# Joint actuator for small robots

**Who needs it and why**
- Builders of teaching robots, desk arms, grippers and small legged robots want one ready joint: a quasi-direct-drive actuator, with motor, low reduction, angle sensing and driver in one round body.
- We will make 20,000 a year. We have machining, presses, moulding, casting, sheet-metal, winding and board lines. Regular suppliers forge, extrude, heat-treat, plate and mould rubber.

**Performance**
- 1.8 N m rated, 6 N m peak for seconds, 430 rpm idle at 48 V
- Carries 1.8 kg on a level 100 mm link
- Takes a 200 N outward pull on the output
- Turns without end; can be pushed round by hand, so reduction is 10:1 or lower
- Output angle known at switch-on, without a homing move
- Backlash no more than half a degree
- Needs no brake

**Size and mass**
- Within 52 mm diameter and 52 mm length, everything included
- 300 g at most

**Must fit**
- Fixed face: eight M3 screws on a 41.5 mm circle
- Output link: six M4 screws on 24 mm, and three 4 mm locating pins on 17.7 mm, standing 3 mm out, midway between screws
- Rear bracket, used instead of the front one: four M3 screws on 38.5 mm, with a 30 mm opening for the bus plugs
- Power by XT30 plug, clear of the rear bracket; bus in and out by JST GH plugs, CAN at 1 Mbit/s
- Supply of 15 to 60 V, fused by the robot, which also absorbs braking energy

**Surroundings and service**
- Dry indoor air at 25 °C. For continuous rated torque it is bolted to metal of 3 K/W or better; in free air it may cut itself back
- No grease on the customer's link or in the motor
- Driver and reduction can each be changed without scrapping the motor

The designer's answer:

**1. What the motor and structure must give**

The payload asks 1.8 kg × 9.81 × 0.1 m = 1.77 N m, so it agrees with the rated torque. Peak torque of 6 N m sizes the teeth, axles and joints. The 200 N pull sizes whatever keeps the output in. With a rear bracket, both also pass through the whole body.

**2. A ratio of 9:1**

The brief allows up to 10:1. At 9:1 and an estimated 83 % efficiency the motor needs 6 / 9 / 0.83 = 0.80 N m at peak; I size it for 0.82 N m, and for 0.25 N m rated. At 6:1 it would need half as much torque again, and the winding would lose 2.25 times the heat.

**3. Reduction in front, motor behind**

Nesting the gears inside the stator would shorten the body. The ring gear's roots are 32.1 mm across. Even in a 52 mm body the stator could grow only to about 41 mm, which leaves 4.4 mm of radius for ring wall, yoke and coils. The stator needs 9.5 mm for yoke and coils alone. So the two sit in line.

**4. The customer's pins become the planet axles**

A single planetary stage with a fixed ring gives 1 + 80/10 = 9. The link already needs three 4 mm pins on 17.7 mm. I let 16 mm hardened dowels run through the flange and carry the planets, so one set of holes serves both. That fixes the gear centres at 8.85 mm.

- Module 0.4 gives 10, 34 and 80 teeth, shifted to mesh at that distance. Module 0.5 would bring the sun down to 8 teeth, which need a shift of 0.53 to escape undercut instead of about 0.4.
- Each axle carries 6 / 3 / 0.00885 = 226 N. On a 4 × 5 mm bronze bush that is 11 MPa.
- The bush is bought with a 4.055 mm bore. Pressing closes it by about 0.025 mm, which leaves 0.03 mm to run.

**5. Output bearings set by the screw circles**

M4 threads on 24 mm reach out to 28 mm, so the bearing bore is 30 mm. The M3 threads reach in to 38.5 mm, so its outside is 37 mm. A thin 6706 fits between them. One alone would take tilt on its own internal play, so a second stands 10 mm behind it, on a carrier plate. The second bearing and the plate that carries it cost about 20 g.

The flange's collar takes push. The bond and the plate's collar take pull, through three M2 screws: 67 N each, or 32 MPa.

The ring's teeth are cut in the mounting ring itself. Its bearing seats flank them, and with a front bracket the gear reaction goes straight into the customer's screws.

**6. An outer-rotor motor**

The stator is 35 mm across and 9.8 mm long. Peak shear in the gap is 0.82 / (2π × 0.0176² × 0.0098) = 43 kPa. An inner rotor with the same 9.5 mm of yoke and coils outside it would have a gap radius of 15 mm even in a 52 mm body, and would need 59 kPa.

- Eighteen slots and 20 poles give 180 small cogging steps a turn.
- Thirty-two turns of 0.35 mm wire a tooth make about 1 Ω a phase. At 2.6 A the loss is 1.5 × 2.6² × 1 = 10 W cold, and about 14 W at 110 °C.
- At an estimated 0.10 N m/A, 48 V gives 48 / (0.10 × 2/√3) = 416 rad/s, or 441 rpm at the output.
- The sun shaft is a piece of its own, as a worn sun would otherwise cost the whole rotor. Its 3.2 mm stem is bonded 10 mm deep in the motor shaft. On 85 mm² the peak torque asks 820 / (1.6 × 85) = 6 MPa of a retaining compound that holds about 25 MPa. The stem fits within 0.01 mm, which keeps the rotor centred, and the bond leaves no play.
- A 0.1 mm flat lets the air out of the bore. There the stem has its weakest driving section: 16 × 820 / (π × 3.1³) = 140 MPa.

The rotor runs in a 623 in the flange and a 684 in the motor base. A wave washer pushes it forward. The shaft only slides in the 623, so the reducer can be drawn off.

**7. Absolute angle from two rear sensors**

A rod from the output to a rear sensor would need a hole through the sun and motor shafts, 33.5 mm together. Instead, a 24-tooth pinion on the rotor drives a 27-tooth idler, each with a magnet. The idler loses one turn in nine, so the difference between the readings is the output angle. Successive rotor turns differ by 40°. Gear play of 0.15 mm is 1.6° at the idler, and its 0.2 mm of play on the pin adds 2.1°. Each magnet also bends the other's reading, by an estimated 2° at the rotor's sensor and 6° at the idler's. Together that stays under the 20° at which two turns could be confused.

**8. Driver, plugs and heat**

One 40 mm board carries both sensors in front and six transistors behind, which press on the rear cover through silicone pads. The power socket faces sideways through a notch in the shell. The bus sockets face rearward, and their plugs pass the bracket's 30 mm opening.

Five short leads, three phases and two for a thermistor, are soldered to pins on a moulded ring. Receptacles on the board slide over these pins. No loose cable runs inside.

**9. How the pieces are made at 20,000 a year**

- *Ring, flange, carrier plate, planets:* sintered steel, which forms teeth, posts and pockets in the press. Bearing seats are turned and the ring's teeth broached. Planets are hardened and their bores ground.
- *Sun shaft:* turned and hobbed 16MnCr5, with a neck for the hob to run out over.
- *Motor shaft:* turned 16MnCr5, left soft so that its bore can be reamed with the cup on.
- *Rotor cup:* drawn DC01 sheet, bored for magnets and hub in one clamping.
- *Laminations:* stamped M270-35A, 28 of 0.35 mm, bonded.
- *Base and cover:* die-cast A380, with draft.
- *Shell:* turned 6061-T6 tube.
- *Terminal ring and sensor gears:* moulded PBT-GF30 and PA6.
- *Idler pin:* turned brass.
- *Driver board and heat pads:* etched FR4, and silicone cut on a die.
- *Bought:* bearings, dowels, bushes, shims, magnets, connectors, screws.

**10. Assembly and service**

1. Wind the stator, add the terminal ring, solder the leads in the open and glue the stator on the base.
2. Press the cup on the motor shaft and ream the shaft's bore. Glue in the magnets, press on the rear bearing, bond in the sun shaft and balance.
3. Lay the wave washer in the base and lower the rotor in. Its bearing enters the boss 0.9 mm before the magnets reach the stator.
4. Press pins and 623 into the flange, and bushes into the planets. Fit the first output bearing, then the flange, in the ring from the front. Add planets, second bearing and carrier plate from behind, greasing the planets while they are in plain view.
5. Bond the motor into the shell and fit two M2.5 screws.
6. Slide on the reducer while turning the flange; fit four M2 screws.
7. Add the sensor gears and screw down the board. Only then solder the receptacles, so that they follow their pins, and fit the cover.
8. Calibrate currents and angles.

For service, four screws free the reducer. A puller then draws out a worn sun shaft; the bore is cleaned and a new one bonded in. Once a reducer is back on, the output's zero must be calibrated again before use, as the teeth may mesh at another angle and both sensors sit on the motor's side. Eight free cover and board, which unplugs.

**11. Check against the brief**

- *1.8 N m rated, with the payload:* to be tested. I estimate a winding near 110 °C on the 3 K/W mount. In free air the thermistor cuts back to about 1.2 N m, which the brief allows.
- *6 N m peak:* to be tested for duration, and not shown for a hot winding. At 11 A that loses 1.5 × 11² × 1.35 = 245 W, which warms its 15 g of copper by about 42 K a second: from 110 °C, class F's 155 °C is about one second away. The driver must count this heat and end the peak in time, as the thermistor lags; the buyer has to say how many seconds are needed. Tooth stress at 6 N m has still to be worked out.
- *430 rpm:* 441 rpm by calculation; to be tested.
- *200 N pull:* the carrier screws hold, as it adds 32 MPa to their preload and even class 4.8 yields only at 320 MPa. On a rear bracket the pull and about 5.3 N m also pass through the four ring screws, at some 80 N each, and the shell's bond: 250 N at its rim over some 130 mm², about 1.9 MPa, with 1.5 MPa more from the pull. To be tested.
- *Endless turning, 10:1 or lower:* met, 9:1. The push it takes by hand has to be measured, as cogging and friction aren't worked out.
- *Angle at switch-on:* about 12° of error against the 20° allowed. The crosstalk is an estimate, so this is to be tested.
- *Half a degree of backlash:* ((0.03 + 0.025) / 2 + 0.03) / 8.85 = 22 arcmin as drawn, and about 26 with the loosest bushes. Tooth scatter comes on top, so this is to be tested.
- *52 × 52 mm:* met, 47.2 mm over the rear screw heads and 47 mm over the pins.
- *300 g:* met, at about 268 g from the pieces. My own aim of 242 g is missed.
- *Screw circles, pins and plugs:* met as drawn: eight M3 on 41.5 mm, six M4 on 24 mm, four M3 on 38.5 mm, and three 4 mm pins on 17.7 mm, 3 mm out and midway between screws. The XT30 socket lies 5.5 mm ahead of the rear face, and the bus sockets' mouths end 13.7 mm from the axis, inside the opening's 15 mm.
- *15 to 60 V supply and CAN at 1 Mbit/s:* to be tested on the built board. Its supply side has only 74 µF, so it relies on the robot to absorb braking energy.
- *No brake:* met; the joint sinks under load without power. An arm could come down on a hand: the low transistors short the winding under 13 V, but let go once their gate supply has run down. A gentle descent with no supply at all is missed. Before release the driver must keep the winding shorted then too; the 1.8 kg then sinks at only 1.5 × (1.77 / 9) × 1.35 / 0.10² / 9 = 4.4 rad/s with a hot winding. Switches that close without supply and bear 1.77 / 9 / 0.10 = 2 A, and more as they catch a fast joint, have to be worked out, with their place on the board; the model doesn't have them. They also make the unpowered joint stiffer to push by hand, which has to be tested.
- *Grease:* sealed output bearings, blind M4 holes and a 0.15 mm gap round the shaft hold it. The small front bearing has only shields, so this is to be tested.
- *Dry indoor use:* met; the rear stays open round its sockets, so dust can enter there, and whether the board needs a coating has to be settled before release.
- *Service:* met for the driver, and for the reducer with its sun. Once the reducer is off, a puller's forks fit in the 4.8 mm between the sun's teeth and the motor shaft. They draw the sun out with 25 × 85 = 2.1 kN, about 270 MPa in its stem, and none of it passes through the bearings. The sun is bonded because its coupling may have no play: the loosest bushes leave only 30 - 26 = 4 arcmin of backlash for tooth scatter. How long the bond lasts under reversing torque is to be tested. Motor and shell stay bonded together.

design.py (build123d, millimetres) builds the pieces and their assembly, and ends with product, the parts list, where each made piece names the folder of its shop programs. Its other words: bodies: what moves as one, the first standing still; joins: how the copies of a body hold; joints: a tree, each at 0 in the pose drawn; flexible: thin and springy; couples: gears, screws, belts and cables; cables: drawn only; order: each copy with the way it comes from, and how far; show: about six seconds of the product at work; stands: false if it is held, hung or bolted down; mounted: what a wall, door or bench holds; planet: wheels on a carrier; in_place: wound, tied or threaded where it sits; yearly: how many are made in a year; spec: the ratings, loads, sizes and flows of such a product; drives: what moves each axis; tools: tool points with their payload. Part 1 of 2:

FILE: design.py
"""Quasi-direct-drive joint actuator: outer-rotor motor, 9:1 planetary stage, two angle sensors and a CAN driver.

Every piece is built about Z, which runs from the mounting face to the rear. A name in _Z is a depth behind that face.
"""
from math import acos, copysign, cos, degrees, pi, radians, sin, tan

from build123d import *


# Envelope
BODY_D, BODY_L = 46, 44
RING_L, SEAM_Z = 7.5, 40
EDGE, LEAD_IN = 0.3, 0.3
SLIP, PRESS, GLUE_GAP = 0.06, 0.03, 0.04  # on diameter
SEAT_PRESS, JOURNAL_PRESS = 0.01, 0.005  # the one ring of each bearing that is pressed
SEAT_PLAY, JOURNAL_PLAY = 0.02, 0.01  # its other ring slides or is bonded, so the balls keep their clearance
PITCH = {2: 0.4, 2.5: 0.45, 3: 0.5, 4: 0.7}  # ISO metric coarse
CLEAR = {2: 2.4, 2.5: 2.9, 3: 3.4}  # ISO 273 medium
DRILL_POINT, JIG_DRILL_POINT = 140, 118
ROLL, OUTPUT_ANGLE, WIRE_GAP_ANGLE = -1, -22, 35

# Bearings: bore, outside, width, inner ring's shoulder, outer ring's shoulder
OUT_BORE, OUT_D, OUT_W, OUT_INNER, OUT_OUTER = 30, 37, 4, 32.4, 35  # 6706-2RS
FRONT_BORE, FRONT_D, FRONT_W, FRONT_INNER, FRONT_OUTER = 3, 10, 4, 5.2, 8.2  # 623-ZZ
REAR_BORE, REAR_D, REAR_W, REAR_INNER, REAR_OUTER = 4, 9, 4, 5.4, 7.6  # 684-ZZ
OUT_BEARING_Z, FRONT_BEARING_Z = 1.5, 1
PLATE_BEARING_Z, REAR_BEARING_Z = 11.5, 27.1  # a second 6706 behind the planets takes pull and shares tilt
OUT_BEARING_ZS = (OUT_BEARING_Z, PLATE_BEARING_Z)
RING_SEAT_D, FLANGE_SEAT_D = OUT_D - SEAT_PRESS, OUT_BORE - SEAT_PLAY
FRONT_SEAT_D, REAR_SEAT_BORE = FRONT_D - SEAT_PRESS, REAR_D + SEAT_PLAY
WAVE_D, WAVE_BORE, WAVE_T, WAVE_GAP, WAVE_FREE = 8.8, 7.4, 0.1, 0.5, 0.8

# Gearing, 1 + 80 / 10 = 9 : 1
MODULE, PRESSURE_ANGLE = 0.4, 20
SUN_TEETH, PLANET_TEETH, RING_TEETH = 10, 34, 80
SUN_SHIFT = 0.4  # planets and ring are shifted to mesh on the dowels' circle
SUN_BACKLASH, RING_BACKLASH, BUSH_PLAY = 0.03, 0.025, 0.03  # together 22 arcmin at the output
RATIO = 1 + RING_TEETH // SUN_TEETH
PLANETS, PLANET_W, END_PLAY = 3, 5, 0.2
SUN_TIP_D, PLANET_TIP_D, RING_TIP_D, RING_ROOT_D = 5, 14.1, 30.7, 32.1  # the sun's tips keep a land of half a module
SUN_LEAD_IN = 0.5
BUSH_D, SHIM_D, SHIM_T = 6, 8, 0.2
BUSH_CLOSE = 0.025  # what a bush's bore loses as it is pressed into its planet

# Ring housing
MOUNT_M, MOUNT_HOLES, MOUNT_PCD, MOUNT_ANGLE = 3, 8, 41.5, 21
MOUNT_THREAD, MOUNT_DRILL = 5.4, 6.3
SHOULDER_Z, RING_END_Z = OUT_BEARING_Z + OUT_W, PLATE_BEARING_Z + OUT_W
SPIGOT_D, RELIEF_D, TEETH_Z, TEETH_END_Z = 42.5, 35.4, 5.9, 11.2
RADIAL_M, RADIAL_L, RADIAL_Z, RADIAL_ANGLE = 2, 4, 10, 55
RADIAL_SCREWS, RADIAL_THREAD, RADIAL_DRILL = 4, 3.2, 3.9
RADIAL_SEAT_D = 5

# Output flange and carrier
FACE_D, STEP_D, STEP_H, COLLAR_D = 29.6, 30.4, 0.4, 32
LIP_D, LIP_CHAMFER = 8.6, 0.5
OUTPUT_M, OUTPUT_HOLES, OUTPUT_PCD = 4, 6, 24
OUTPUT_THREAD, OUTPUT_DRILL = 4.1, 5.2  # blind and flat-bottomed, to keep the grease in
PIN_D, PIN_PCD, PIN_PROUD, PIN_RELIEF = 4, 17.7, 3, 0.4
PIN_L, PIN_PRESS = 16, 0.015  # the dowels are the planets' axles; a light press, which the sintered flange bears
BUSH_BORE = PIN_D + BUSH_PLAY + BUSH_CLOSE  # as bought; once pressed in, it runs on its dowel with BUSH_PLAY
PLANET_R = PIN_PCD / 2
FLANGE_T, POST_D, POST_R, POST_ANGLE = 5.8, 5.6, 11.2, 60
POST_THREAD, POST_DRILL = 4, 4.7
PLATE_Z = FLANGE_T + PLANET_W + 2 * SHIM_T + END_PLAY
PLATE_T, PLATE_POCKET_D, PLATE_PIN_HOLE = 2, 26.8, 4.01
COLLAR_PLAY, PLATE_END_Z = 0.05, 16.3  # the plate's collar stands behind the second bearing
GLAND_BORE, GLAND_D, GLAND_NOSE_D, GLAND_END_Z = 5.3, 8.6, 6.6, 17.3  # a gap seal round the shaft keeps the grease from the motor
SMALL_M, SMALL_SCREW_L, SINK_D = 2, 5, 4.6

# Motor, 18 slots and 20 poles
SLOTS, POLES = 18, 20
STATOR_D, STATOR_BORE, STATOR_FLAT, YOKE_R = 35, 16, 7.5, 9.7
TOOTH_W, SHOE_R, SLOT_MOUTH, SLOT_FILLET = 2.2, 16.4, 1.6, 0.2
STACK_Z, LAMINATIONS, LAMINATION_T = 20.3, 28, 0.35
STACK_L = LAMINATIONS * LAMINATION_T
INSULATION_T, INSULATION_BORE = 0.1, 18
COIL_ROWS = ((9.9, 0.55), (16, 1.5))  # radius, and the depth of insulation and wire there
CROSSOVER_BORE, CROSSOVER_D, CROSSOVER_H = 19.4, 22, 1.1
AIR_GAP, MAGNET_T, MAGNET_L, MAGNET_ARC = 0.3, 1.4, 10, 16.3  # the gaps take the 0.5 fingers of the bonding comb, which spaces the magnets evenly
MAGNET_Z = STACK_Z + (STACK_L - MAGNET_L) / 2  # centred on the stack, so they don't pull against the wave washer
CUP_BORE = STATOR_D + 2 * (AIR_GAP + MAGNET_T)
CUP_Z, CUP_D, CUP_L, CUP_T, CUP_BEND = 16.8, 40.6, 13.5, 1.2, 2.4
HUB_D, HUB_BORE, HUB_L, HUB_BEND = 8.2, 6, 7, 1.8
VENTS, VENT_D, VENT_R = 6, 8, 11.4

# Terminal ring on the stator: its towers carry the five leads through the base's wall
TERMINAL_R, PHASE_ANGLES, THERMISTOR_ANGLES = 17.7, (90, 180, 270), (170, 190)
TERMINAL_RING_Z = STACK_Z + STACK_L + INSULATION_T
TERMINAL_RING_BORE, TERMINAL_RING_D, TERMINAL_RING_T = 32.5, 34.9, 1.5
TOWER_R, TOWER_D, LEAD_GROOVE_D = 17.5, 4.6, 0.8  # each pin stands two diameters from the tower's face and from its lead's groove
TOWER_Z, TOWER_END_Z, COIL_REBATE = 30.9, 34.4, 0.2  # inside the ring the towers start higher, clear of the coils
PEGS, PEG_ANGLE, PEG_W, PEG_L = 3, 30, 1.3, 1.5  # they stand in slot mouths
TERMINAL_PIN_D, TERMINAL_Z, TERMINAL_L, TERMINAL_PRESS = 1, 32, 8, 0.06

# Sun shaft, and the motor shaft that it is bonded into
SUN_Z, SUN_END_Z = FRONT_BEARING_Z + FRONT_W, 11.2
NECK_D, NECK_END_Z, HUB_SEAT_Z = 3.2, 16, 19.9  # the hob runs out over the neck, and a puller grips there
STEM_END_Z, STEM_FLAT = 26, 1.5  # the neck runs on as a stem to the bottom of the motor shaft's bore; its flat lets the air out
KNURL_BITE = 0.08  # the hub seat has a straight knurl of 0.5 pitch, drawn over its ground crests
HUB_STOP_Z, STOP_D, STOP_L, ABUTMENT_D = CUP_Z + HUB_L, 7, 1, 5.2
TAIL_Z, TAIL_D, TAIL_FLAT, SHAFT_END_Z = 31.5, 3, 1, 34.5

# Motor shell
SEAM_GAP, SEAM_CHAMFER = 0.2, 0.1
SHELL_L = SEAM_Z - RING_L - SEAM_GAP
RIB_D, RIB_W, RIB_RAMP, SHELL_BORE, SEAT_RAMP = 41.6, 0.6, 1.6, 43, 0.6
REAR_M, REAR_L, REAR_Z, REAR_SEAT_D, REAR_SEAT_DEPTH = 2.5, 5, 34, 5, 0.8
REAR_ANGLE = 135
REAR_ANGLES = (REAR_ANGLE, REAR_ANGLE + 180)

# Motor base
BASE_Z, BASE_PLAY, WALL_T, DRAFT = 32, 0.1, 1.3, 2
BOSS_SHOULDER_D, BASE_HOLE, TOWER_WINDOW_D = 17.6, 7.4, 5.6
LUGS, LUG_R, LUG_W, LUG_SPAN, LUG_END_Z, LUG_CHAMFER = 4, 19.5, 6.2, 5.4, 42, 0.3
BACK_M, BACK_PCD, BACK_THREAD, BACK_DRILL = 3, 38.5, 4.6, 5.4
LUG_HOLE_ANGLE = 8  # rear mounting thread to one side of a lug, cover screw to the side away from the power socket
SMALL_THREAD, SMALL_DRILL = 4.8, 5.5
REAR_THREAD, REAR_DRILL, REAR_BOSS_D, REAR_BOSS_R, REAR_BOSS_END_Z = 5, 5.7, 4.6, 16.5, 36.1
STANDOFF_D, STANDOFF_R, STANDOFF_THREAD, STANDOFF_DRILL = 5, 17.2, 4.4, 5.05
STANDOFF_ANGLES = (29, -29, 110, -110)  # the first two flank the power socket

# Angle sensing: the idler loses one turn in nine
PINION_TEETH, IDLER_TEETH, SENSOR_BACKLASH, IDLER_ANGLE = 24, 27, 0.15, 225
IDLER_R = MODULE * (PINION_TEETH + IDLER_TEETH) / 2
SENSOR_MAGNET_D, SENSOR_MAGNET_T = 6, 1.5  # 90 mT at the rotor's sensor
IDLER_MAGNET_D, IDLER_MAGNET_T = 5, 1  # 70 mT at its own sensor; it bends the rotor's reading by up to 2 degrees, which calibration takes out
SENSOR_HUB_D, SENSOR_TEETH_Z, SENSOR_GEAR_END_Z, MOULDED_GLUE_GAP = 5.2, 33.9, 36.8, 0.12
IDLER_SHANK_D, IDLER_JOURNAL_D, IDLER_JOURNAL_L, IDLER_HEAD_D, IDLER_HEAD_T = 2, 2.8, 1.9, 3.8, 0.4
IDLER_BORE, IDLER_WELL_D, IDLER_PLAY = 3, 4.2, 0.2

# Driver board
BOARD_D, BOARD_T, BOARD_Z, BOARD_HOLE, BOARD_NOTCH_W = 40, 1.2, 38.5, 2.2, 6.4
BOARD_TOP_Z = BOARD_Z + BOARD_T
FET_R, FET_PITCH, FET_W, FET_H = 11.4, 4, 3.3, 1  # a half bridge lies inside each phase terminal
SENSOR_W, SENSOR_H = 3, 0.8
RECEPTACLE_D, RECEPTACLE_RIM, RECEPTACLE_L = 1.76, 2.4, 4
RECEPTACLE_HOLE = 2  # each receptacle floats in its hole and follows its pin until it is soldered
XT30_X, XT30_PITCH, XT30_HOLE, XT30_REACH = 7.9, 5, 1.9, 13.1  # AMASS XT30PW-M, on the board's front side, clear of the rear mounting face
XT30_L, XT30_W, XT30_H, XT30_EAR_X, XT30_EAR_PITCH, XT30_EAR_HOLE = 9, 9.9, 5, 10, 11, 1
CAN_X, CAN_Y, CAN_L, CAN_W, CAN_H = -8.2, 8.3, 5.75, 4.25, 4.2  # JST BM02B-GHS; their plugs pass through the 30 mm opening of a rear bracket

# Rear cover
COVER_L, COVER_CHAMFER = BODY_L - SEAM_Z, 0.3
COVER_BORE, COVER_FLOOR, COVER_DISH_D, COVER_SCREW_L = 43.2, 1.3, 33, 6
WINDOW_GAP, WINDOW_FILLET, CAST_FILLET = 0.5, 0.8, 0.5
PAD_L, PAD_W, PAD_T, PAD_FILLET, PAD_SQUEEZE = 7.6, 4, 1.5, 0.5, 0.35


def polar(radius, angle):
    return radius * cos(radians(angle)), radius * sin(radians(angle))


def spaced(count, first=0):
    return [first + k * 360 / count for k in range(count)]


def radial(angle, radius, z):
    """A place on a cylinder, with its Z pointing outward."""
    return Rot(0, 0, angle) * Pos(radius, 0, z) * Rot(0, 90, 0)


def involute(angle):
    return tan(angle) - angle


def mesh_shift(teeth):
    """The profile shift that a pair needs on PLANET_R centres; teeth is the sum of an outer pair, the difference of an inner one."""
    alpha = radians(PRESSURE_ANGLE)
    working = acos(MODULE * teeth / 2 * cos(alpha) / PLANET_R)
    return teeth * (involute(working) - involute(alpha)) / (2 * tan(alpha))


PLANET_SHIFT = mesh_shift(SUN_TEETH + PLANET_TEETH) - SUN_SHIFT
RING_SHIFT = mesh_shift(RING_TEETH - PLANET_TEETH) + PLANET_SHIFT
BACK_ANGLES = spaced(LUGS, REAR_ANGLE - 180)
LUG_ANGLES = [a + copysign(LUG_HOLE_ANGLE, sin(radians(a))) for a in BACK_ANGLES]
MOUNT_POINTS = [polar(MOUNT_PCD / 2, a) for a in spaced(MOUNT_HOLES, MOUNT_ANGLE)]
OUTPUT_POINTS = [polar(OUTPUT_PCD / 2, a) for a in spaced(OUTPUT_HOLES, 180 / OUTPUT_HOLES)]
PIN_POINTS = [polar(PLANET_R, a) for a in spaced(PLANETS)]
POST_POINTS = [polar(POST_R, a) for a in spaced(PLANETS, POST_ANGLE)]
VENT_POINTS = [polar(VENT_R, a) for a in spaced(VENTS)]
BACK_POINTS = [polar(BACK_PCD / 2, a) for a in BACK_ANGLES]
COVER_POINTS = [polar(BACK_PCD / 2, 2 * lug - a) for lug, a in zip(LUG_ANGLES, BACK_ANGLES)]
STANDOFF_POINTS = [polar(STANDOFF_R, a) for a in STANDOFF_ANGLES]
TERMINAL_POINTS = [polar(TERMINAL_R, a) for a in PHASE_ANGLES + THERMISTOR_ANGLES]
IDLER_POINT = polar(IDLER_R, IDLER_ANGLE)
CAN_POINTS = [(CAN_X, CAN_Y), (CAN_X, -CAN_Y)]
XT30_PINS = [(XT30_X, side * XT30_PITCH / 2) for side in (1, -1)]
XT30_EARS = [(XT30_X + XT30_EAR_X, side * XT30_EAR_PITCH / 2) for side in (1, -1)]
NOTCH_W, NOTCH_Z = XT30_W + 2 * WINDOW_GAP, BOARD_Z - XT30_H - WINDOW_GAP


def half_section(*corners):
    """A sketch to revolve about Z, from corners given as (diameter, z)."""
    with BuildSketch(Plane.XZ) as section:
        Polygon(*[(d / 2, z) for d, z in corners], align=None)
    return section.sketch


def rims(part, *circles):
    """The round edges about Z at each (diameter, z)."""
    return [edge for edge in part.edges().filter_by(GeomType.CIRCLE) for d, z in circles
            if abs(2 * edge.radius - d) < 1e-3 and (edge.arc_center - Vector(0, 0, z)).length < 1e-3]


def tapped_hole(m, thread, drilled, drill_point=DRILL_POINT, mouth=0.1):
    """A blind tapped hole from z = 0 down, with its chamfered mouth and the drill's point."""
    core = m - PITCH[m]
    point = core / 2 * tan(radians(90 - drill_point / 2))
    with BuildPart() as hole:
        revolve(half_section((0, 0), (m + 2 * mouth, 0), (m, -mouth), (m, -thread), (core, -thread),
                             (core, -drilled), (0, -drilled - point)), Axis.Z)
    return hole.part


def gear_outline(teeth, shift=0.0, thinning=0.0, tip_d=None, root_d=None):
    """Involute spur teeth with one tooth on +X; the roots are full arcs unless root_d is given."""
    alpha = radians(PRESSURE_ANGLE)
    base = MODULE * teeth / 2 * cos(alpha)
    tip = (tip_d or MODULE * (teeth + 2 + 2 * shift)) / 2
    root = (root_d or MODULE * (teeth - 2.5 + 2 * shift)) / 2
    foot = root if root_d else max(base, root + 0.25 * MODULE)

    def half_angle(r):
        at = acos(min(1, base / r))
        return degrees((pi / 2 + 2 * shift * tan(alpha) - thinning / MODULE) / teeth + involute(alpha) - involute(at))

    radii = [foot + (tip - foot) * f for f in ((0, 0.5, 1) if root_d else (0, 0.1, 0.3, 0.65, 1))]
    step = 360 / teeth
    points = [*[polar(r, -half_angle(r)) for r in radii], (tip, 0), *[polar(r, half_angle(r)) for r in reversed(radii)],
              polar(root, step / 2), polar(foot, step - half_angle(foot))]
    with BuildLine() as tooth:
        for k in range(0, len(points) - 1, 2):
            ThreePointArc(*points[k:k + 3])
    with BuildSketch() as outline:
        make_face([edge.rotate(Axis.Z, a) for a in spaced(teeth) for edge in tooth.edges()])
    return outline.sketch


def ring_teeth(stock=0.0):
    """The room inside the ring's teeth, with a gap on +X; stock is left on each flank."""
    return gear_outline(RING_TEETH, RING_SHIFT, 2 * stock - RING_BACKLASH, RING_ROOT_D - 2 * stock, RING_TIP_D - 2 * stock)


def planet_teeth():
    return gear_outline(PLANET_TEETH, PLANET_SHIFT, tip_d=PLANET_TIP_D)


def tower_outline(width):
    """Two round towers, and a long one for the middle phase and the thermistor."""
    first, last = THERMISTOR_ANGLES
    with BuildSketch() as outline:
        with Locations(*[polar(TOWER_R, a) for a in PHASE_ANGLES if not first < a < last]):
            Circle(width / 2)
        with BuildLine(mode=Mode.PRIVATE) as path:
            CenterArc((0, 0), TOWER_R, first, last - first)
        SlotArc(path.edge(), width)
    return outline.sketch


def lug_outline(angle, width):
    with BuildSketch() as outline:
        with Locations(polar(LUG_R, angle)):
            SlotCenterToCenter(LUG_SPAN, width, rotation=angle + 90)
    return outline.sketch


def d_outline(diameter, flat):
    """A circle with a flat on +X."""
    with BuildSketch() as outline:
        Circle(diameter / 2)
        with Locations((flat, 0)):
            Rectangle(diameter, diameter, align=(Align.MIN, Align.CENTER), mode=Mode.SUBTRACT)
    return outline.sketch


def slot_corners():
    """One stator slot about +X, run out past the rim: x, y and the corner's radius."""
    half = pi / SLOTS
    flank = lambda along: (along * cos(half) + TOOTH_W / 2 * sin(half), along * sin(half) - TOOTH_W / 2 * cos(half))
    side = [(*flank(YOKE_R), SLOT_FILLET), (*flank(SHOE_R), SLOT_FILLET),
            (SHOE_R + 0.4, SLOT_MOUTH / 2, SLOT_FILLET), (STATOR_D / 2 + 0.6, SLOT_MOUTH / 2, SLOT_FILLET)]
    return [(x, -y, r) for x, y, r in side] + side[::-1]


def stator_outline(coat=0.0):
    """The stator's teeth and yoke, with a coat on the walls of the slots."""
    with BuildSketch() as slot:
        Polygon(*[(x, y) for x, y, _ in slot_corners()], align=None)
        fillet(slot.vertices(), SLOT_FILLET)
        if coat:
            offset(amount=-coat)
    with BuildSketch() as outline:
        Circle(STATOR_D / 2)
        with PolarLocations(0, SLOTS, 180 / SLOTS):
            add(slot.sketch, mode=Mode.SUBTRACT)
    return outline.sketch


# Made pieces

def make_ring_housing():
    spigot, inside = SPIGOT_D - SLIP, RING_TIP_D - 2 * LEAD_IN
    with BuildPart() as ring:
        revolve(half_section((RING_SEAT_D, 0), (BODY_D, 0), (BODY_D, RING_L), (spigot, RING_L), (spigot, RING_END_Z),
                             (RING_SEAT_D, RING_END_Z), (RING_SEAT_D, PLATE_BEARING_Z), (RELIEF_D, PLATE_BEARING_Z), (RELIEF_D, TEETH_END_Z),
                             (inside, TEETH_END_Z), (inside, TEETH_Z), (RELIEF_D, TEETH_Z), (RELIEF_D, SHOULDER_Z), (RING_SEAT_D, SHOULDER_Z)), Axis.Z)
        chamfer(rims(ring, (BODY_D, 0), (BODY_D, RING_L)), EDGE)
        chamfer(rims(ring, (RING_SEAT_D, 0), (RING_SEAT_D, RING_END_Z), (spigot, RING_END_Z)), LEAD_IN)
        chamfer(rims(ring, (inside, TEETH_END_Z)), 2 * LEAD_IN)  # leads the planets into the teeth
        extrude(ring_teeth(), RING_END_Z, mode=Mode.SUBTRACT)
        with Locations(*[Pos(x, y) * Rot(180, 0, 0) for x, y in MOUNT_POINTS]):
            add(tapped_hole(MOUNT_M, MOUNT_THREAD, MOUNT_DRILL), mode=Mode.SUBTRACT)
        with Locations(*[radial(a, SPIGOT_D / 2, RADIAL_Z) for a in spaced(RADIAL_SCREWS, RADIAL_ANGLE)]):
            add(tapped_hole(RADIAL_M, RADIAL_THREAD, RADIAL_DRILL), mode=Mode.SUBTRACT)
    return ring.part


def make_output_flange():
    with BuildPart() as flange:
        revolve(half_section((LIP_D, 0), (FACE_D, 0), (STEP_D, STEP_H), (COLLAR_D, STEP_H), (COLLAR_D, OUT_BEARING_Z),
                             (FLANGE_SEAT_D, OUT_BEARING_Z), (FLANGE_SEAT_D, FLANGE_T), (FRONT_SEAT_D, FLANGE_T),
                             (FRONT_SEAT_D, FRONT_BEARING_Z), (LIP_D, FRONT_BEARING_Z)), Axis.Z)
        chamfer(rims(flange, (LIP_D, 0)), LIP_CHAMFER)
        chamfer(rims(flange, (COLLAR_D, STEP_H)), EDGE)
        chamfer(rims(flange, (FLANGE_SEAT_D, FLANGE_T), (FRONT_SEAT_D, FLANGE_T)), LEAD_IN)
        with BuildSketch(Plane.XY.offset(FLANGE_T)):  # posts between the planets
            with Locations(*POST_POINTS):
                Circle(POST_D / 2)
        extrude(amount=PLATE_Z - FLANGE_T)
        with Locations(*[Pos(x, y) * Rot(180, 0, 0) for x, y in PIN_POINTS]):
            CounterSinkHole((PIN_D - PIN_PRESS) / 2, PIN_D / 2 + PIN_RELIEF, FLANGE_T, 90)
        with Locations(*[Pos(x, y) * Rot(180, 0, 0) for x, y in OUTPUT_POINTS]):
            add(tapped_hole(OUTPUT_M, OUTPUT_THREAD, OUTPUT_DRILL, 180), mode=Mode.SUBTRACT)
        with Locations(*[(x, y, PLATE_Z) for x, y in POST_POINTS]):
            add(tapped_hole(SMALL_M, POST_THREAD, POST_DRILL), mode=Mode.SUBTRACT)
    return flange.part


def make_carrier_plate():
    collar, end, nose = RING_END_Z + COLLAR_PLAY - PLATE_Z, PLATE_END_Z - PLATE_Z, GLAND_END_Z - PLATE_Z
    with BuildPart() as plate:
        revolve(half_section((GLAND_BORE, 0), (FLANGE_SEAT_D, 0), (FLANGE_SEAT_D, collar), (COLLAR_D, collar), (COLLAR_D, end),
                             (PLATE_POCKET_D, end), (PLATE_POCKET_D, PLATE_T), (GLAND_D, PLATE_T), (GLAND_D, end),
                             (GLAND_NOSE_D, nose), (GLAND_BORE, nose)), Axis.Z)
        chamfer(rims(plate, (FLANGE_SEAT_D, 0), (GLAND_BORE, nose)), LEAD_IN)
        with Locations(*[Pos(x, y) * Rot(180, 0, 0) for x, y in PIN_POINTS]):
            CounterSinkHole(PLATE_PIN_HOLE / 2, PIN_D / 2 + LEAD_IN, PLATE_T, 90)
        with Locations(*POST_POINTS):
            Hole(CLEAR[SMALL_M] / 2, PLATE_T)
    return plate.part


def make_planet():
    blank = PLANET_TIP_D + 2 * LEAD_IN
    with BuildPart() as planet:
        revolve(half_section((BUSH_D, 0), (blank, 0), (blank, PLANET_W), (BUSH_D, PLANET_W)), Axis.Z)
        chamfer(rims(planet, (BUSH_D, 0), (BUSH_D, PLANET_W)), LEAD_IN)
        chamfer(rims(planet, (blank, 0), (blank, PLANET_W)), 2 * LEAD_IN)  # leads the teeth into mesh
        extrude(planet_teeth(), PLANET_W, mode=Mode.INTERSECT)
    return planet.part


def shaft_steps(front, *steps):
    """A shaft's steps, given as (diameter, end's depth), with each end measured from the shaft's front end."""
    return [(d, z - front) for d, z in steps]


def turned(steps):
    """A solid shaft from its front end: each step's diameter, and how far along it ends."""
    starts = [0] + [z for _, z in steps]
    with BuildPart() as part:
        revolve(half_section((0, 0), *[(d, z) for (d, end), start in zip(steps, starts) for z in (start, end)], (0, starts[-1])), Axis.Z)
    return part.part


def make_sun_shaft():
    journal, sun, stem = steps = shaft_steps(FRONT_BEARING_Z, (FRONT_BORE - JOURNAL_PLAY, SUN_Z), (SUN_TIP_D, SUN_END_Z), (NECK_D, STEM_END_Z))
    flat = NECK_END_Z - 1 - FRONT_BEARING_Z
    with BuildPart() as sun_shaft:
        add(turned(steps))
        chamfer(rims(sun_shaft, (journal[0], 0), stem), 0.2)
        chamfer(rims(sun_shaft, (sun[0], journal[1])), SUN_LEAD_IN)
        with BuildSketch(Plane.XY.offset(journal[1])):  # the sun's tooth gaps
            Circle(STOP_D / 2)
            add(gear_outline(SUN_TEETH, SUN_SHIFT, SUN_BACKLASH), mode=Mode.SUBTRACT)
        extrude(amount=SUN_END_Z - SUN_Z, mode=Mode.SUBTRACT)
        with Locations((STEM_FLAT, 0, flat)):  # way out for the air in the motor shaft's bore
            Box(NECK_D, NECK_D, stem[1] - flat, align=(Align.MIN, Align.CENTER, Align.MIN), mode=Mode.SUBTRACT)
    return sun_shaft.part


def make_motor_shaft():
    land, seat, _, _, rear, tail = steps = shaft_steps(
        NECK_END_Z, (SUN_TIP_D, HUB_SEAT_Z), (HUB_BORE + KNURL_BITE, HUB_STOP_Z), (STOP_D, HUB_STOP_Z + STOP_L),
        (ABUTMENT_D, REAR_BEARING_Z), (REAR_BORE + JOURNAL_PRESS, TAIL_Z), (TAIL_D, SHAFT_END_Z))
    bore, depth = NECK_D + JOURNAL_PLAY, STEM_END_Z - NECK_END_Z
    with BuildPart() as shaft:
        add(turned(steps))
        chamfer(rims(shaft, rear, tail), 0.2)
        chamfer(rims(shaft, (seat[0], land[1])), LEAD_IN)
        revolve(half_section((0, 0), (bore + 0.4, 0), (bore, 0.2), (bore, depth), (0, depth)), Axis.Z, mode=Mode.SUBTRACT)  # for the sun's stem
        with Locations((TAIL_FLAT, 0, rear[1])):  # flat for the sensor pinion
            Box(TAIL_D, TAIL_D, SHAFT_END_Z - TAIL_Z, align=(Align.MIN, Align.CENTER, Align.MIN), mode=Mode.SUBTRACT)
    return shaft.part


def make_rotor_cup():
    rim, hub = CUP_D / 2, HUB_D / 2
    with BuildPart() as cup:
        with BuildSketch(Plane.XZ) as wall:
            Polygon((hub - CUP_T, 0), (rim, 0), (rim, CUP_L), (rim - CUP_T, CUP_L), (rim - CUP_T, CUP_T), (hub, CUP_T),
                    (hub, HUB_L), (hub - CUP_T, HUB_L), align=None)
            for corner, radius in (((rim - CUP_T, CUP_T), CUP_BEND), ((rim, 0), CUP_BEND + CUP_T),
                                   ((hub, CUP_T), HUB_BEND), ((hub - CUP_T, 0), HUB_BEND + CUP_T)):
                fillet(wall.vertices().sort_by_distance(corner)[0], radius)
        revolve(axis=Axis.Z)
        Hole(HUB_BORE / 2)
        with BuildSketch(Plane.XY.offset(MAGNET_Z - CUP_Z)):  # the magnets' seat, bored true to the hub
            Circle(CUP_BORE / 2)
            Circle(STATOR_D / 2, mode=Mode.SUBTRACT)
        extrude(amount=CUP_L, mode=Mode.SUBTRACT)
        chamfer(rims(cup, (HUB_BORE, HUB_L), (CUP_BORE, CUP_L)), LEAD_IN)
        with Locations(*VENT_POINTS):
            Hole(VENT_D / 2, 2 * CUP_T)
    return cup.part


def make_lamination():
    with BuildPart() as lamination:
        with BuildSketch():
            add(stator_outline())
            add(d_outline(STATOR_BORE, STATOR_FLAT), mode=Mode.SUBTRACT)
        extrude(amount=LAMINATION_T)
    return lamination.part


def coil_room():
    """The room inside the terminal ring and under its towers, where the coils end."""
    top = TERMINAL_RING_T + COIL_REBATE
    return half_section((0, 0), (TERMINAL_RING_BORE, 0), (TERMINAL_RING_BORE, TERMINAL_RING_T), (TERMINAL_RING_BORE - 2 * COIL_REBATE, top), (0, top))


def make_terminal_ring():
    foot, top, floor = (z - TERMINAL_RING_Z for z in (TOWER_Z, TOWER_END_Z, TERMINAL_Z))
    with BuildPart() as ring:
        with BuildSketch() as band:
            Circle(TERMINAL_RING_D / 2)
            Circle(TERMINAL_RING_BORE / 2, mode=Mode.SUBTRACT)
        extrude(amount=TERMINAL_RING_T)
        with BuildSketch():
            with PolarLocations(STATOR_D / 2, PEGS, PEG_ANGLE):
                Rectangle(TOWER_D, PEG_W)
            add(band.sketch, mode=Mode.INTERSECT)
        extrude(amount=-PEG_L)
        extrude(Pos(0, 0, foot) * tower_outline(TOWER_D), top - foot, taper=1)
        revolve(coil_room(), Axis.Z, mode=Mode.SUBTRACT)
        with Locations(*[(x, y, top) for x, y in TERMINAL_POINTS]):
            Hole((TERMINAL_PIN_D - TERMINAL_PRESS) / 2, top - floor)
        with Locations(*[(*polar(TOWER_R - TOWER_D / 2, a), top) for a in PHASE_ANGLES + THERMISTOR_ANGLES]):
            Hole(LEAD_GROOVE_D / 2, top)
    return ring.part


def make_motor_shell():
    """Its two rear screws lie on X, so it stands turned by REAR_ANGLE."""
    front, rear = RING_END_Z - RING_L, BASE_Z - RING_L
    with BuildPart() as shell:
        revolve(half_section((SPIGOT_D, 0), (BODY_D, 0), (BODY_D, SHELL_L), (SHELL_BORE, SHELL_L), (SHELL_BORE, rear),
                             (RIB_D, rear), (RIB_D, rear - RIB_W), (SHELL_BORE, rear - RIB_W - RIB_RAMP),
                             (SHELL_BORE, front + SEAT_RAMP), (SPIGOT_D, front)), Axis.Z)
        chamfer(rims(shell, (SPIGOT_D, 0), (SHELL_BORE, SHELL_L)), LEAD_IN)
        chamfer(rims(shell, (BODY_D, 0), (BODY_D, SHELL_L)), SEAM_CHAMFER)
        with Locations(*[radial(a, BODY_D / 2, RADIAL_Z - RING_L) for a in spaced(RADIAL_SCREWS, RADIAL_ANGLE - REAR_ANGLE)]):
            CounterSinkHole(CLEAR[RADIAL_M] / 2, RADIAL_SEAT_D / 2, 3, 90)
        with Locations(*[radial(a - REAR_ANGLE, BODY_D / 2, REAR_Z - RING_L) for a in REAR_ANGLES]):
            CounterBoreHole(CLEAR[REAR_M] / 2, REAR_SEAT_D / 2, REAR_SEAT_DEPTH, 3)
        with Locations(Rot(0, 0, -REAR_ANGLE) * Pos(0, 0, NOTCH_Z - RING_L)):  # way in for the power plug
            Box(BODY_D, NOTCH_W, SEAM_Z - NOTCH_Z, align=(Align.MIN, Align.CENTER, Align.MIN), mode=Mode.SUBTRACT)
    return shell.part


def cast_post(outline, top):
    """A drafted post on the base's wall, with its root fillet."""
    with BuildPart() as post:
        Cylinder(BODY_D / 2 + 2, WALL_T, align=(Align.CENTER, Align.CENTER, Align.MIN))
        extrude(Pos(0, 0, WALL_T) * outline, top - WALL_T, taper=DRAFT)
        fillet(post.faces().filter_by(Plane.XY).sort_by(Axis.Z)[1].inner_wires()[0].edges(), CAST_FILLET)
    return post.part


def base_wall(top):
    """The base's wall with its lugs, standoffs and screw bosses, before the rim is turned."""
    with BuildSketch() as standoffs:
        with Locations(*STANDOFF_POINTS):
            Circle(STANDOFF_D / 2)
        for standoff, lug in zip(STANDOFF_POINTS, (BACK_POINTS[1], BACK_POINTS[0])):  # the first two grow out of their lugs
            SlotCenterPoint((Vector(standoff) + Vector(lug)) / 2, standoff, STANDOFF_D)
    with BuildSketch() as bosses:
        with Locations(*[polar(REAR_BOSS_R, a) for a in REAR_ANGLES]):
            Circle(REAR_BOSS_D / 2)
    posts = [*[cast_post(lug_outline(a, LUG_W), top) for a in LUG_ANGLES],
             *[cast_post(face, BOARD_Z - BASE_Z) for face in standoffs.faces()],
             *[cast_post(face, REAR_BOSS_END_Z - BASE_Z) for face in bosses.faces()]]
    with BuildPart() as wall:
        for post in posts:
            add(post)
    return wall.part


def make_motor_base():
    """The rear bearing's bore runs the whole boss, so it centres the rotor before the magnets reach the stator."""
    rim, boss = SHELL_BORE - BASE_PLAY, STATOR_BORE - GLUE_GAP
    nose, shoulder = STACK_Z - BASE_Z, STACK_Z + STACK_L - BASE_Z
    floor = REAR_BEARING_Z + REAR_W + WAVE_GAP - BASE_Z
    top, board = LUG_END_Z - BASE_Z, BOARD_Z - BASE_Z
    with BuildPart() as base:
        add(base_wall(top))
        revolve(half_section((BASE_HOLE, 0), (rim - 2 * LEAD_IN, 0), (rim, LEAD_IN), (rim, top - LUG_CHAMFER), (rim - 2 * LUG_CHAMFER, top),
                             (BASE_HOLE, top)), Axis.Z, mode=Mode.INTERSECT)
        revolve(half_section((BASE_HOLE, 0), (BOSS_SHOULDER_D, 0), (BOSS_SHOULDER_D, shoulder), (boss, shoulder), (boss, nose),
                             (REAR_SEAT_BORE, nose), (REAR_SEAT_BORE, floor), (BASE_HOLE, floor)), Axis.Z)
        chamfer(rims(base, (boss, nose), (REAR_SEAT_BORE, nose)), LEAD_IN)
        extrude(tower_outline(TOWER_WINDOW_D), WALL_T, mode=Mode.SUBTRACT)
        with Locations((STATOR_FLAT - GLUE_GAP / 2, 0, nose)):  # the flat takes the stator's torque
            Box(2, STATOR_BORE, STACK_L, align=(Align.MIN, Align.CENTER, Align.MIN), mode=Mode.SUBTRACT)
        with Locations(*[(x, y, top) for x, y in BACK_POINTS]):
            add(tapped_hole(BACK_M, BACK_THREAD, BACK_DRILL), mode=Mode.SUBTRACT)
        with Locations(*[(x, y, top) for x, y in COVER_POINTS]):
            add(tapped_hole(SMALL_M, SMALL_THREAD, SMALL_DRILL), mode=Mode.SUBTRACT)
        with Locations(*[(x, y, board) for x, y in STANDOFF_POINTS]):
            add(tapped_hole(SMALL_M, STANDOFF_THREAD, STANDOFF_DRILL), mode=Mode.SUBTRACT)
        with Locations(*[radial(a, rim / 2, REAR_Z - BASE_Z) for a in REAR_ANGLES]):
            add(tapped_hole(REAR_M, REAR_THREAD, REAR_DRILL, JIG_DRILL_POINT), mode=Mode.SUBTRACT)
        with Locations(IDLER_POINT):
            Hole(IDLER_SHANK_D / 2, 2 * WALL_T)
    return base.part


def make_sensor_pinion():
    teeth, top, pocket = SENSOR_TEETH_Z - TAIL_Z, SENSOR_GEAR_END_Z - TAIL_Z, SENSOR_MAGNET_D + MOULDED_GLUE_GAP
    with BuildPart() as pinion:
        extrude(Pos(0, 0, teeth) * gear_outline(PINION_TEETH, thinning=SENSOR_BACKLASH / 2), top - teeth)
        with BuildSketch(Plane.XY.offset(teeth)):
            Circle(SENSOR_HUB_D / 2)
        extrude(amount=-teeth, taper=1)
        extrude(d_outline(TAIL_D + MOULDED_GLUE_GAP, TAIL_FLAT + MOULDED_GLUE_GAP / 2), top, mode=Mode.SUBTRACT)
        with Locations((0, 0, top)):
            Hole(pocket / 2, SENSOR_MAGNET_T)
        chamfer(rims(pinion, (pocket, top)), LEAD_IN)
    return pinion.part


IDLER_Z = BASE_Z + WALL_T


def make_sensor_idler():
    teeth, top, pocket = SENSOR_TEETH_Z - IDLER_Z, SENSOR_GEAR_END_Z - IDLER_Z, IDLER_MAGNET_D + MOULDED_GLUE_GAP
    with BuildPart() as idler:
        extrude(Pos(0, 0, teeth) * gear_outline(IDLER_TEETH, thinning=SENSOR_BACKLASH / 2), top - teeth)
        with Locations((0, 0, teeth / 2)):
            Cylinder(SENSOR_HUB_D / 2, teeth)
        with Locations((0, 0, top)):
            CounterBoreHole(IDLER_BORE / 2, IDLER_WELL_D / 2, top - IDLER_JOURNAL_L + IDLER_PLAY)
            Hole(pocket / 2, IDLER_MAGNET_T)
        chamfer(rims(idler, (pocket, top)), LEAD_IN)
    return idler.part


def make_idler_pin():
    shank, end = IDLER_SHANK_D + PRESS, IDLER_JOURNAL_L + IDLER_HEAD_T
    with BuildPart() as pin:
        revolve(half_section((0, -WALL_T), (shank, -WALL_T), (shank, 0), (IDLER_JOURNAL_D, 0), (IDLER_JOURNAL_D, IDLER_JOURNAL_L),
                             (IDLER_HEAD_D, IDLER_JOURNAL_L), (IDLER_HEAD_D, end), (0, end)), Axis.Z)
        chamfer(rims(pin, (shank, -WALL_T)), 0.2)
    return pin.part


def board_outline():
    with BuildSketch() as outline:
        Circle(BOARD_D / 2)
        for angle in LUG_ANGLES:
            add(lug_outline(angle, BOARD_NOTCH_W), mode=Mode.SUBTRACT)
    return outline.sketch


def make_driver_board():
    with BuildPart() as board:
        extrude(board_outline(), BOARD_T)
        for points, d in ((STANDOFF_POINTS, BOARD_HOLE), (TERMINAL_POINTS, RECEPTACLE_HOLE), (XT30_PINS, XT30_HOLE), (XT30_EARS, XT30_EAR_HOLE)):
            with Locations(*points):
                Hole(d / 2)
    return board.part


def make_thermal_pad():
    with BuildPart() as pad:
        with BuildSketch():
            RectangleRounded(PAD_W, PAD_L, PAD_FILLET)
        extrude(amount=PAD_T)
    return pad.part


def cover_hollow():
    """The cover's inside, from its rim to the axis."""
    ring, floor = LUG_END_Z - SEAM_Z, COVER_L - COVER_FLOOR
    return [(COVER_BORE + 4 * ring * tan(radians(DRAFT)), 0), (COVER_BORE, ring), (COVER_DISH_D, ring), (COVER_DISH_D - 1.4, floor), (0, floor)]


def cover_casting():
    """The rear cover before it is drilled."""
    floor = COVER_L - COVER_FLOOR
    pedestal = BOARD_TOP_Z + FET_H + PAD_T - PAD_SQUEEZE - SEAM_Z
    back = BODY_D - COVER_L * tan(radians(DRAFT))
    with BuildPart() as cover:
        revolve(half_section((BODY_D, 0), (back, COVER_L), (0, COVER_L), *reversed(cover_hollow())), Axis.Z)
        chamfer(rims(cover, (back, COVER_L)), COVER_CHAMFER)
        fillet(rims(cover, cover_hollow()[1]), CAST_FILLET)
        with BuildSketch(Plane.XY.offset(pedestal)):  # pedestals over the half bridges
            with Locations(*[Rot(0, 0, a) * Pos(FET_R, 0) for a in PHASE_ANGLES]):
                RectangleRounded(PAD_W + WINDOW_GAP, PAD_L + WINDOW_GAP, WINDOW_FILLET)
        extrude(amount=floor - pedestal, taper=-2 * DRAFT)
        fillet(cover.edges().filter_by_position(Axis.Z, floor - 0.01, floor + 0.01), CAST_FILLET)
        with BuildSketch():  # windows for the bus sockets
            with Locations(*CAN_POINTS):
                RectangleRounded(CAN_L + WINDOW_GAP, CAN_W + WINDOW_GAP, WINDOW_FILLET / 2)
        extrude(amount=COVER_L, taper=-2 * DRAFT, mode=Mode.SUBTRACT)
    return cover.part


def make_rear_cover():
    with BuildPart() as cover:
        add(cover_casting())
        with Locations(*[(x, y, COVER_L) for x, y in COVER_POINTS]):
            CounterSinkHole(CLEAR[SMALL_M] / 2, SINK_D / 2, BODY_L - LUG_END_Z, 90)
        with Locations(*[(x, y, COVER_L) for x, y in BACK_POINTS]):
            Hole(CLEAR[BACK_M] / 2, BODY_L - LUG_END_Z)
    return cover.part


# Bought pieces

def sleeve(bore, outside, length, edge=0.0):
    with BuildPart() as part:
        revolve(half_section((bore, 0), (outside, 0), (outside, length), (bore, length)), Axis.Z)
        if edge:
            chamfer(rims(part, (outside, 0), (outside, length)), edge)
    return part.part


def inner_ring(bore, shoulder, width, edge):
    with BuildPart() as ring:
        add(sleeve(bore, shoulder, width))
        chamfer(rims(ring, (bore, 0), (bore, width)), edge)
    return ring.part


def shielded_ring(outside, width, inner, outer, edge):
    """An outer ring with both its shields and their snap wires."""
    lip, wire, sunk = inner + 0.3, outer - 0.6, 0.2
    face = [(lip, sunk), (wire - 0.3, sunk), (wire - 0.3, 2 * sunk), (wire, 2 * sunk), (wire, sunk), (outer, sunk), (outer, 0), (outside, 0)]
    with BuildPart() as ring:
        revolve(half_section(*face, *[(d, width - z) for d, z in reversed(face)]), Axis.Z)
        chamfer(rims(ring, (outside, 0), (outside, width)), edge)
        with Locations(*[Pos((wire + outer) / 4, 0, z) * Rot(0, 0, -45) for z in (sunk, width - sunk)]):  # each wire's slanted gap
            Box(2 * sunk, sunk, 2 * sunk, mode=Mode.SUBTRACT)
    return ring.part


def make_wave_washer():
    """Three waves, at their free height."""
    rise, mean = (WAVE_FREE - WAVE_T) / 2, (WAVE_D + WAVE_BORE) / 4
    with BuildPart() as washer:
        for half in (0, 180):
            for a in range(half, half + 181, 15):
                with BuildSketch(Plane.XZ.rotated((0, 0, a))):
                    with Locations((mean, WAVE_GAP / 2 + rise * cos(radians(3 * a)))):
                        Rectangle((WAVE_D - WAVE_BORE) / 2, WAVE_T)
            loft()
    return washer.part


def hex_socket(across, depth, top):
    with BuildPart() as socket:
        with BuildSketch(Plane.XY.offset(top)):
            RegularPolygon(across / 2, 6, major_radius=False)
        extrude(amount=-depth)
    return socket.part


def countersunk_screw(length, m=SMALL_M):
    head = 2.24 * m  # ISO 10642
    with BuildPart() as screw:
        revolve(half_section((0, 0), (head, 0), (m, (m - head) / 2), (m, -length), (0, -length)), Axis.Z)
        chamfer(rims(screw, (m, -length)), 0.2)
        add(hex_socket(1.3, 0.85, 0), mode=Mode.SUBTRACT)
    return screw.part


def make_button_screw():
    head, height, crown = 4.7, 1.4, 1.9  # ISO 7380
    with BuildPart() as screw:
        with BuildSketch(Plane.XZ):
            with BuildLine():
                Polyline((crown / 2, height), (0, height), (0, -REAR_L), (REAR_M / 2, -REAR_L), (REAR_M / 2, 0), (head / 2, 0), (head / 2, 0.3))
                RadiusArc((head / 2, 0.3), (crown / 2, height), -2.4)
            make_face()
        revolve(axis=Axis.Z)
        chamfer(rims(screw, (REAR_M, -REAR_L)), 0.3)
        add(hex_socket(1.5, 0.9, height), mode=Mode.SUBTRACT)
    return screw.part


def make_cap_screw():
    head, height = 3.8, 2  # ISO 4762
    with BuildPart() as screw:
        revolve(half_section((0, height), (head, height), (head, 0), (SMALL_M, 0), (SMALL_M, -SMALL_SCREW_L), (0, -SMALL_SCREW_L)), Axis.Z)
        chamfer(rims(screw, (head, height), (SMALL_M, -SMALL_SCREW_L)), 0.2)
        add(hex_socket(1.5, 1.1, height), mode=Mode.SUBTRACT)
    return screw.part


def make_rotor_magnet():
    inside, outside = CUP_BORE - 2 * MAGNET_T, CUP_BORE - GLUE_GAP
    with BuildPart() as magnet:
        revolve(half_section((inside, 0), (outside, 0), (outside, MAGNET_L), (inside, MAGNET_L)), Axis.Z, MAGNET_ARC)
    return magnet.part


def make_slot_insulation():
    """Epoxy on the slots' walls and the stack's two ends; rim and bore stay bare."""
    with BuildPart() as insulation:
        extrude(Pos(0, 0, -INSULATION_T) * stator_outline(INSULATION_T), STACK_L + 2 * INSULATION_T)
        extrude(stator_outline(), STACK_L, mode=Mode.SUBTRACT)
        Hole(INSULATION_BORE / 2)
    return insulation.part


def make_winding():
    """Eighteen coils of 32 turns, and the ring of crossovers that joins them in star."""
    with BuildPart() as coil:
        for radius, depth in COIL_ROWS:
            with BuildSketch(Plane.YZ.offset(radius)):
                RectangleRounded(TOOTH_W + 2 * depth, STACK_L + 2 * depth, depth)
        loft()
        Box(STATOR_D, TOOTH_W + 2 * INSULATION_T, STACK_L + 2 * INSULATION_T, mode=Mode.SUBTRACT)
    with BuildPart() as winding:
        with Locations((0, 0, STACK_L + 0.2)):
            add(sleeve(CROSSOVER_BORE, CROSSOVER_D, CROSSOVER_H - 0.2))
        with Locations((0, 0, STACK_L / 2)), PolarLocations(0, SLOTS):
            add(coil.part)
    return winding.part


def block(length, width, height):
    with BuildPart() as part:
        Box(length, width, height, align=(Align.CENTER, Align.CENTER, Align.MIN))
    return part.part


def make_receptacle():
    bore, barrel = TERMINAL_PIN_D, RECEPTACLE_D
    with BuildPart() as receptacle:
        revolve(half_section((bore, 0.3), (RECEPTACLE_RIM, 0.3), (RECEPTACLE_RIM, 0), (barrel, 0), (barrel, -RECEPTACLE_L), (bore, -RECEPTACLE_L)), Axis.Z)
        chamfer(rims(receptacle, (bore, -RECEPTACLE_L)), LEAD_IN)
    return receptacle.part

def make_power_socket():
    """XT30PW-M, from between its two solder pins on the board; the mouth faces +X."""
    pin, axis = 1.6, XT30_H / 2
    with BuildPart() as socket:
        with Locations((XT30_REACH - XT30_L / 2, 0, axis)):
            Box(XT30_L, XT30_W, XT30_H)
        with BuildSketch(Plane.YZ.offset(XT30_REACH)) as mouth:
            with Locations((0, axis)):
                Rectangle(XT30_W - 1.2, XT30_H - 1.2)
            chamfer(mouth.vertices().group_by(Axis.X)[0], 1.1)  # the key
        extrude(amount=-6, mode=Mode.SUBTRACT)
        with GridLocations(0, XT30_PITCH, 1, 2):
            with Locations((0, 0, -BOARD_T - 1)):
                Cylinder(pin / 2, BOARD_T + 1 + axis, align=(Align.CENTER, Align.CENTER, Align.MIN))
            with Locations((XT30_REACH / 2 - 1, 0, axis)):
                Box(XT30_REACH - 2 + pin + 0.2, pin + 0.2, pin - 0.2)
        with Locations((XT30_EAR_X, 0, 0)):
            with GridLocations(0, XT30_EAR_PITCH - 0.2, 1, 2):
                Box(2, 1.2, 2, align=(Align.CENTER, Align.CENTER, Align.MIN))
            with GridLocations(0, XT30_EAR_PITCH, 1, 2):
                Cylinder(0.4, BOARD_T + 0.5, align=(Align.CENTER, Align.CENTER, Align.MAX))
    return socket.part


def make_bus_socket():
    with BuildPart() as socket:
        add(block(CAN_L, CAN_W, CAN_H))
        with BuildSketch(Plane.XY.offset(CAN_H)):
            with Locations((0, -0.5)):
                Rectangle(CAN_L - 1.8, 2.2)
            with Locations((0, 1)):
                Rectangle(2.2, 1.4)  # way for the plug's latch
        extrude(amount=-3.2, mode=Mode.SUBTRACT)
        with Locations((0, -0.5, 1)), GridLocations(1.25, 0, 2, 1):
            Box(0.2, 0.6, 2.4, align=(Align.CENTER, Align.CENTER, Align.MIN))
    return socket.part


# Places. The actuator lies on its side with the output toward -Y.
HOUSING = Location((0, 0, BODY_D / 2), (-90, 0, 0)) * Rot(0, 0, ROLL)
CARRIER = HOUSING * Rot(0, 0, OUTPUT_ANGLE)
ROTOR_ANGLE = RATIO * OUTPUT_ANGLE + 180 / SUN_TEETH
ROTOR = HOUSING * Rot(0, 0, ROTOR_ANGLE)
IDLER_TURN = IDLER_ANGLE + 180 + (180 - (ROTOR_ANGLE - IDLER_ANGLE) * PINION_TEETH) / IDLER_TEETH
IDLER = HOUSING * Pos(*IDLER_POINT) * Rot(0, 0, IDLER_TURN)
PLANET_PLACES = [HOUSING * Pos(*polar(PLANET_R, a), FLANGE_T + SHIM_T + END_PLAY / 2) * Rot(0, 0, a * (1 - RING_TEETH / PLANET_TEETH))
                 for a in spaced(PLANETS, OUTPUT_ANGLE)]
FET_PLACES = [Rot(0, 0, a) * Pos(FET_R, side * FET_PITCH / 2) for a in PHASE_ANGLES for side in (1, -1)]
SUNK = (SINK_D - 2.24 * SMALL_M) / 2
THERMISTOR_R, THERMISTOR_ANGLE, THERMISTOR_Z = (CROSSOVER_BORE + CROSSOVER_D) / 4, sum(THERMISTOR_ANGLES) / 2, STACK_Z + STACK_L + CROSSOVER_H


def at(z):
    return Pos(0, 0, z)


if __name__ == "__main__":
    ring_housing, output_flange, carrier_plate, planet = make_ring_housing(), make_output_flange(), make_carrier_plate(), make_planet()
    lamination, rotor_magnet, thermal_pad = make_lamination(), make_rotor_magnet(), make_thermal_pad()
    dowel, bush, shim = sleeve(0, PIN_D, PIN_L, 0.25), sleeve(BUSH_BORE, BUSH_D + PRESS, PLANET_W, 0.2), sleeve(PIN_D + 0.1, SHIM_D, SHIM_T)
    outer, inner, seal = sleeve(OUT_OUTER, OUT_D, OUT_W, 0.25), inner_ring(OUT_BORE, OUT_INNER, OUT_W, 0.25), sleeve(OUT_INNER + 0.1, OUT_OUTER, 0.5)
    terminal_pin = sleeve(0, TERMINAL_PIN_D, TERMINAL_L, 0.2)
    receptacle, bus_socket = make_receptacle(), make_bus_socket()
    transistor, angle_sensor = block(FET_W, FET_W, FET_H), block(SENSOR_W, SENSOR_W, SENSOR_H)
    radial_screw, cover_screw = countersunk_screw(RADIAL_L), countersunk_screw(COVER_SCREW_L)
    base_screw, cap_screw = make_button_screw(), make_cap_screw()
    radial_head = BODY_D / 2 - (RADIAL_SEAT_D - 2.24 * RADIAL_M) / 2

    assembly = Compound(children=[
        HOUSING * ring_housing,  # Ring housing-1
        HOUSING * at(RING_L) * Rot(0, 0, REAR_ANGLE) * make_motor_shell(),  # Motor shell-1
        *[HOUSING * radial(a, radial_head, RADIAL_Z) * radial_screw for a in spaced(RADIAL_SCREWS, RADIAL_ANGLE)],  # Ring screw
        *[HOUSING * at(z) * outer for z in OUT_BEARING_ZS],  # Output bearing outer ring
        *[HOUSING * at(z + side) * seal for z in OUT_BEARING_ZS for side in (0.1, OUT_W - 0.6)],  # Output bearing seal
        *[CARRIER * at(z) * inner for z in OUT_BEARING_ZS],  # Output bearing inner ring
        CARRIER * output_flange,  # Output flange-1
        *[CARRIER * Pos(x, y, -PIN_PROUD) * dowel for x, y in PIN_POINTS],  # Dowel pin
        *[CARRIER * Pos(x, y, z) * shim for z in (FLANGE_T, PLATE_Z - SHIM_T) for x, y in PIN_POINTS],  # Thrust washer
        *[place * planet for place in PLANET_PLACES],  # Planet
        *[place * bush for place in PLANET_PLACES],  # Planet bush
        CARRIER * at(PLATE_Z) * carrier_plate,  # Carrier plate-1
        *[CARRIER * Pos(x, y, PLATE_Z + PLATE_T) * cap_screw for x, y in POST_POINTS],  # Carrier screw
        CARRIER * at(FRONT_BEARING_Z) * Rot(0, 0, WIRE_GAP_ANGLE) * shielded_ring(FRONT_D, FRONT_W, FRONT_INNER, FRONT_OUTER, 0.2),  # Front bearing outer ring-1
        ROTOR * at(FRONT_BEARING_Z) * inner_ring(FRONT_BORE, FRONT_INNER, FRONT_W, 0.15),  # Front bearing inner ring-1
        ROTOR * at(FRONT_BEARING_Z) * make_sun_shaft(),  # Sun shaft-1
        ROTOR * at(NECK_END_Z) * make_motor_shaft(),  # Motor shaft-1
        ROTOR * at(CUP_Z) * make_rotor_cup(),  # Rotor cup-1
        *[ROTOR * Rot(0, 0, a) * at(MAGNET_Z) * rotor_magnet for a in spaced(POLES)],  # Rotor magnet
        ROTOR * at(REAR_BEARING_Z) * inner_ring(REAR_BORE, REAR_INNER, REAR_W, 0.15),  # Rear bearing inner ring-1
        HOUSING * at(REAR_BEARING_Z) * shielded_ring(REAR_D, REAR_W, REAR_INNER, REAR_OUTER, 0.2),  # Rear bearing outer ring-1
        HOUSING * at(REAR_BEARING_Z + REAR_W) * make_wave_washer(),  # Wave washer-1
        HOUSING * at(BASE_Z) * make_motor_base(),  # Motor base-1
        *[HOUSING * radial(a, BODY_D / 2 - REAR_SEAT_DEPTH, REAR_Z) * base_screw for a in REAR_ANGLES],  # Base screw
        *[HOUSING * at(STACK_Z + k * LAMINATION_T) * lamination for k in range(LAMINATIONS)],  # Stator lamination
        HOUSING * at(STACK_Z) * make_slot_insulation(),  # Slot insulation-1
        HOUSING * at(STACK_Z) * make_winding(),  # Stator winding-1
        HOUSING * Rot(0, 0, THERMISTOR_ANGLE) * Pos(THERMISTOR_R, 0, THERMISTOR_Z) * block(1.2, 2, 0.6),  # Thermistor-1
        HOUSING * at(TERMINAL_RING_Z) * make_terminal_ring(),  # Terminal ring-1
        *[HOUSING * Pos(x, y, TERMINAL_Z) * terminal_pin for x, y in TERMINAL_POINTS],  # Terminal pin
        ROTOR * at(TAIL_Z) * make_sensor_pinion(),  # Sensor pinion-1
        IDLER * at(IDLER_Z) * make_sensor_idler(),  # Sensor idler-1
        IDLER * at(IDLER_Z) * make_idler_pin(),  # Idler pin-1
        ROTOR * at(SENSOR_GEAR_END_Z - SENSOR_MAGNET_T) * sleeve(0, SENSOR_MAGNET_D, SENSOR_MAGNET_T, 0.15),  # Sensor magnet-1
        IDLER * at(SENSOR_GEAR_END_Z - IDLER_MAGNET_T) * sleeve(0, IDLER_MAGNET_D, IDLER_MAGNET_T, 0.1),  # Idler magnet-1
        HOUSING * at(BOARD_Z) * make_driver_board(),  # Driver board-1
        *[HOUSING * Pos(x, y, BOARD_Z - SENSOR_H) * angle_sensor for x, y in ((0, 0), IDLER_POINT)],  # Angle sensor
        *[HOUSING * at(BOARD_TOP_Z) * place * transistor for place in FET_PLACES],  # Power transistor
        *[HOUSING * Pos(x, y, BOARD_TOP_Z) * receptacle for x, y in TERMINAL_POINTS],  # Pin receptacle
        HOUSING * Pos(XT30_X, 0, BOARD_Z) * Rot(180, 0, 0) * make_power_socket(),  # Power socket-1
        *[HOUSING * Pos(x, y, BOARD_TOP_Z) * Rot(0, 0, turn) * bus_socket for (x, y), turn in zip(CAN_POINTS, (0, 180))],  # Bus socket
        *[HOUSING * Pos(x, y, BOARD_TOP_Z) * cap_screw for x, y in STANDOFF_POINTS],  # Board screw
        *[HOUSING * Rot(0, 0, a) * Pos(FET_R, 0, BOARD_TOP_Z + FET_H) * thermal_pad for a in PHASE_ANGLES],  # Thermal pad
        HOUSING * at(SEAM_Z) * make_rear_cover(),  # Rear cover-1
        *[HOUSING * Pos(x, y, BODY_L - SUNK) * cover_screw for x, y in COVER_POINTS],  # Cover screw
    ])


def copies(name, count, first=1):
    return [f"{name}-{k}" for k in range(first, first + count)]


def world(place):
    return [round(v, 3) for v in place.position]


def spot(radius, angle, z):
    return world(HOUSING * Pos(*polar(radius, angle), z))
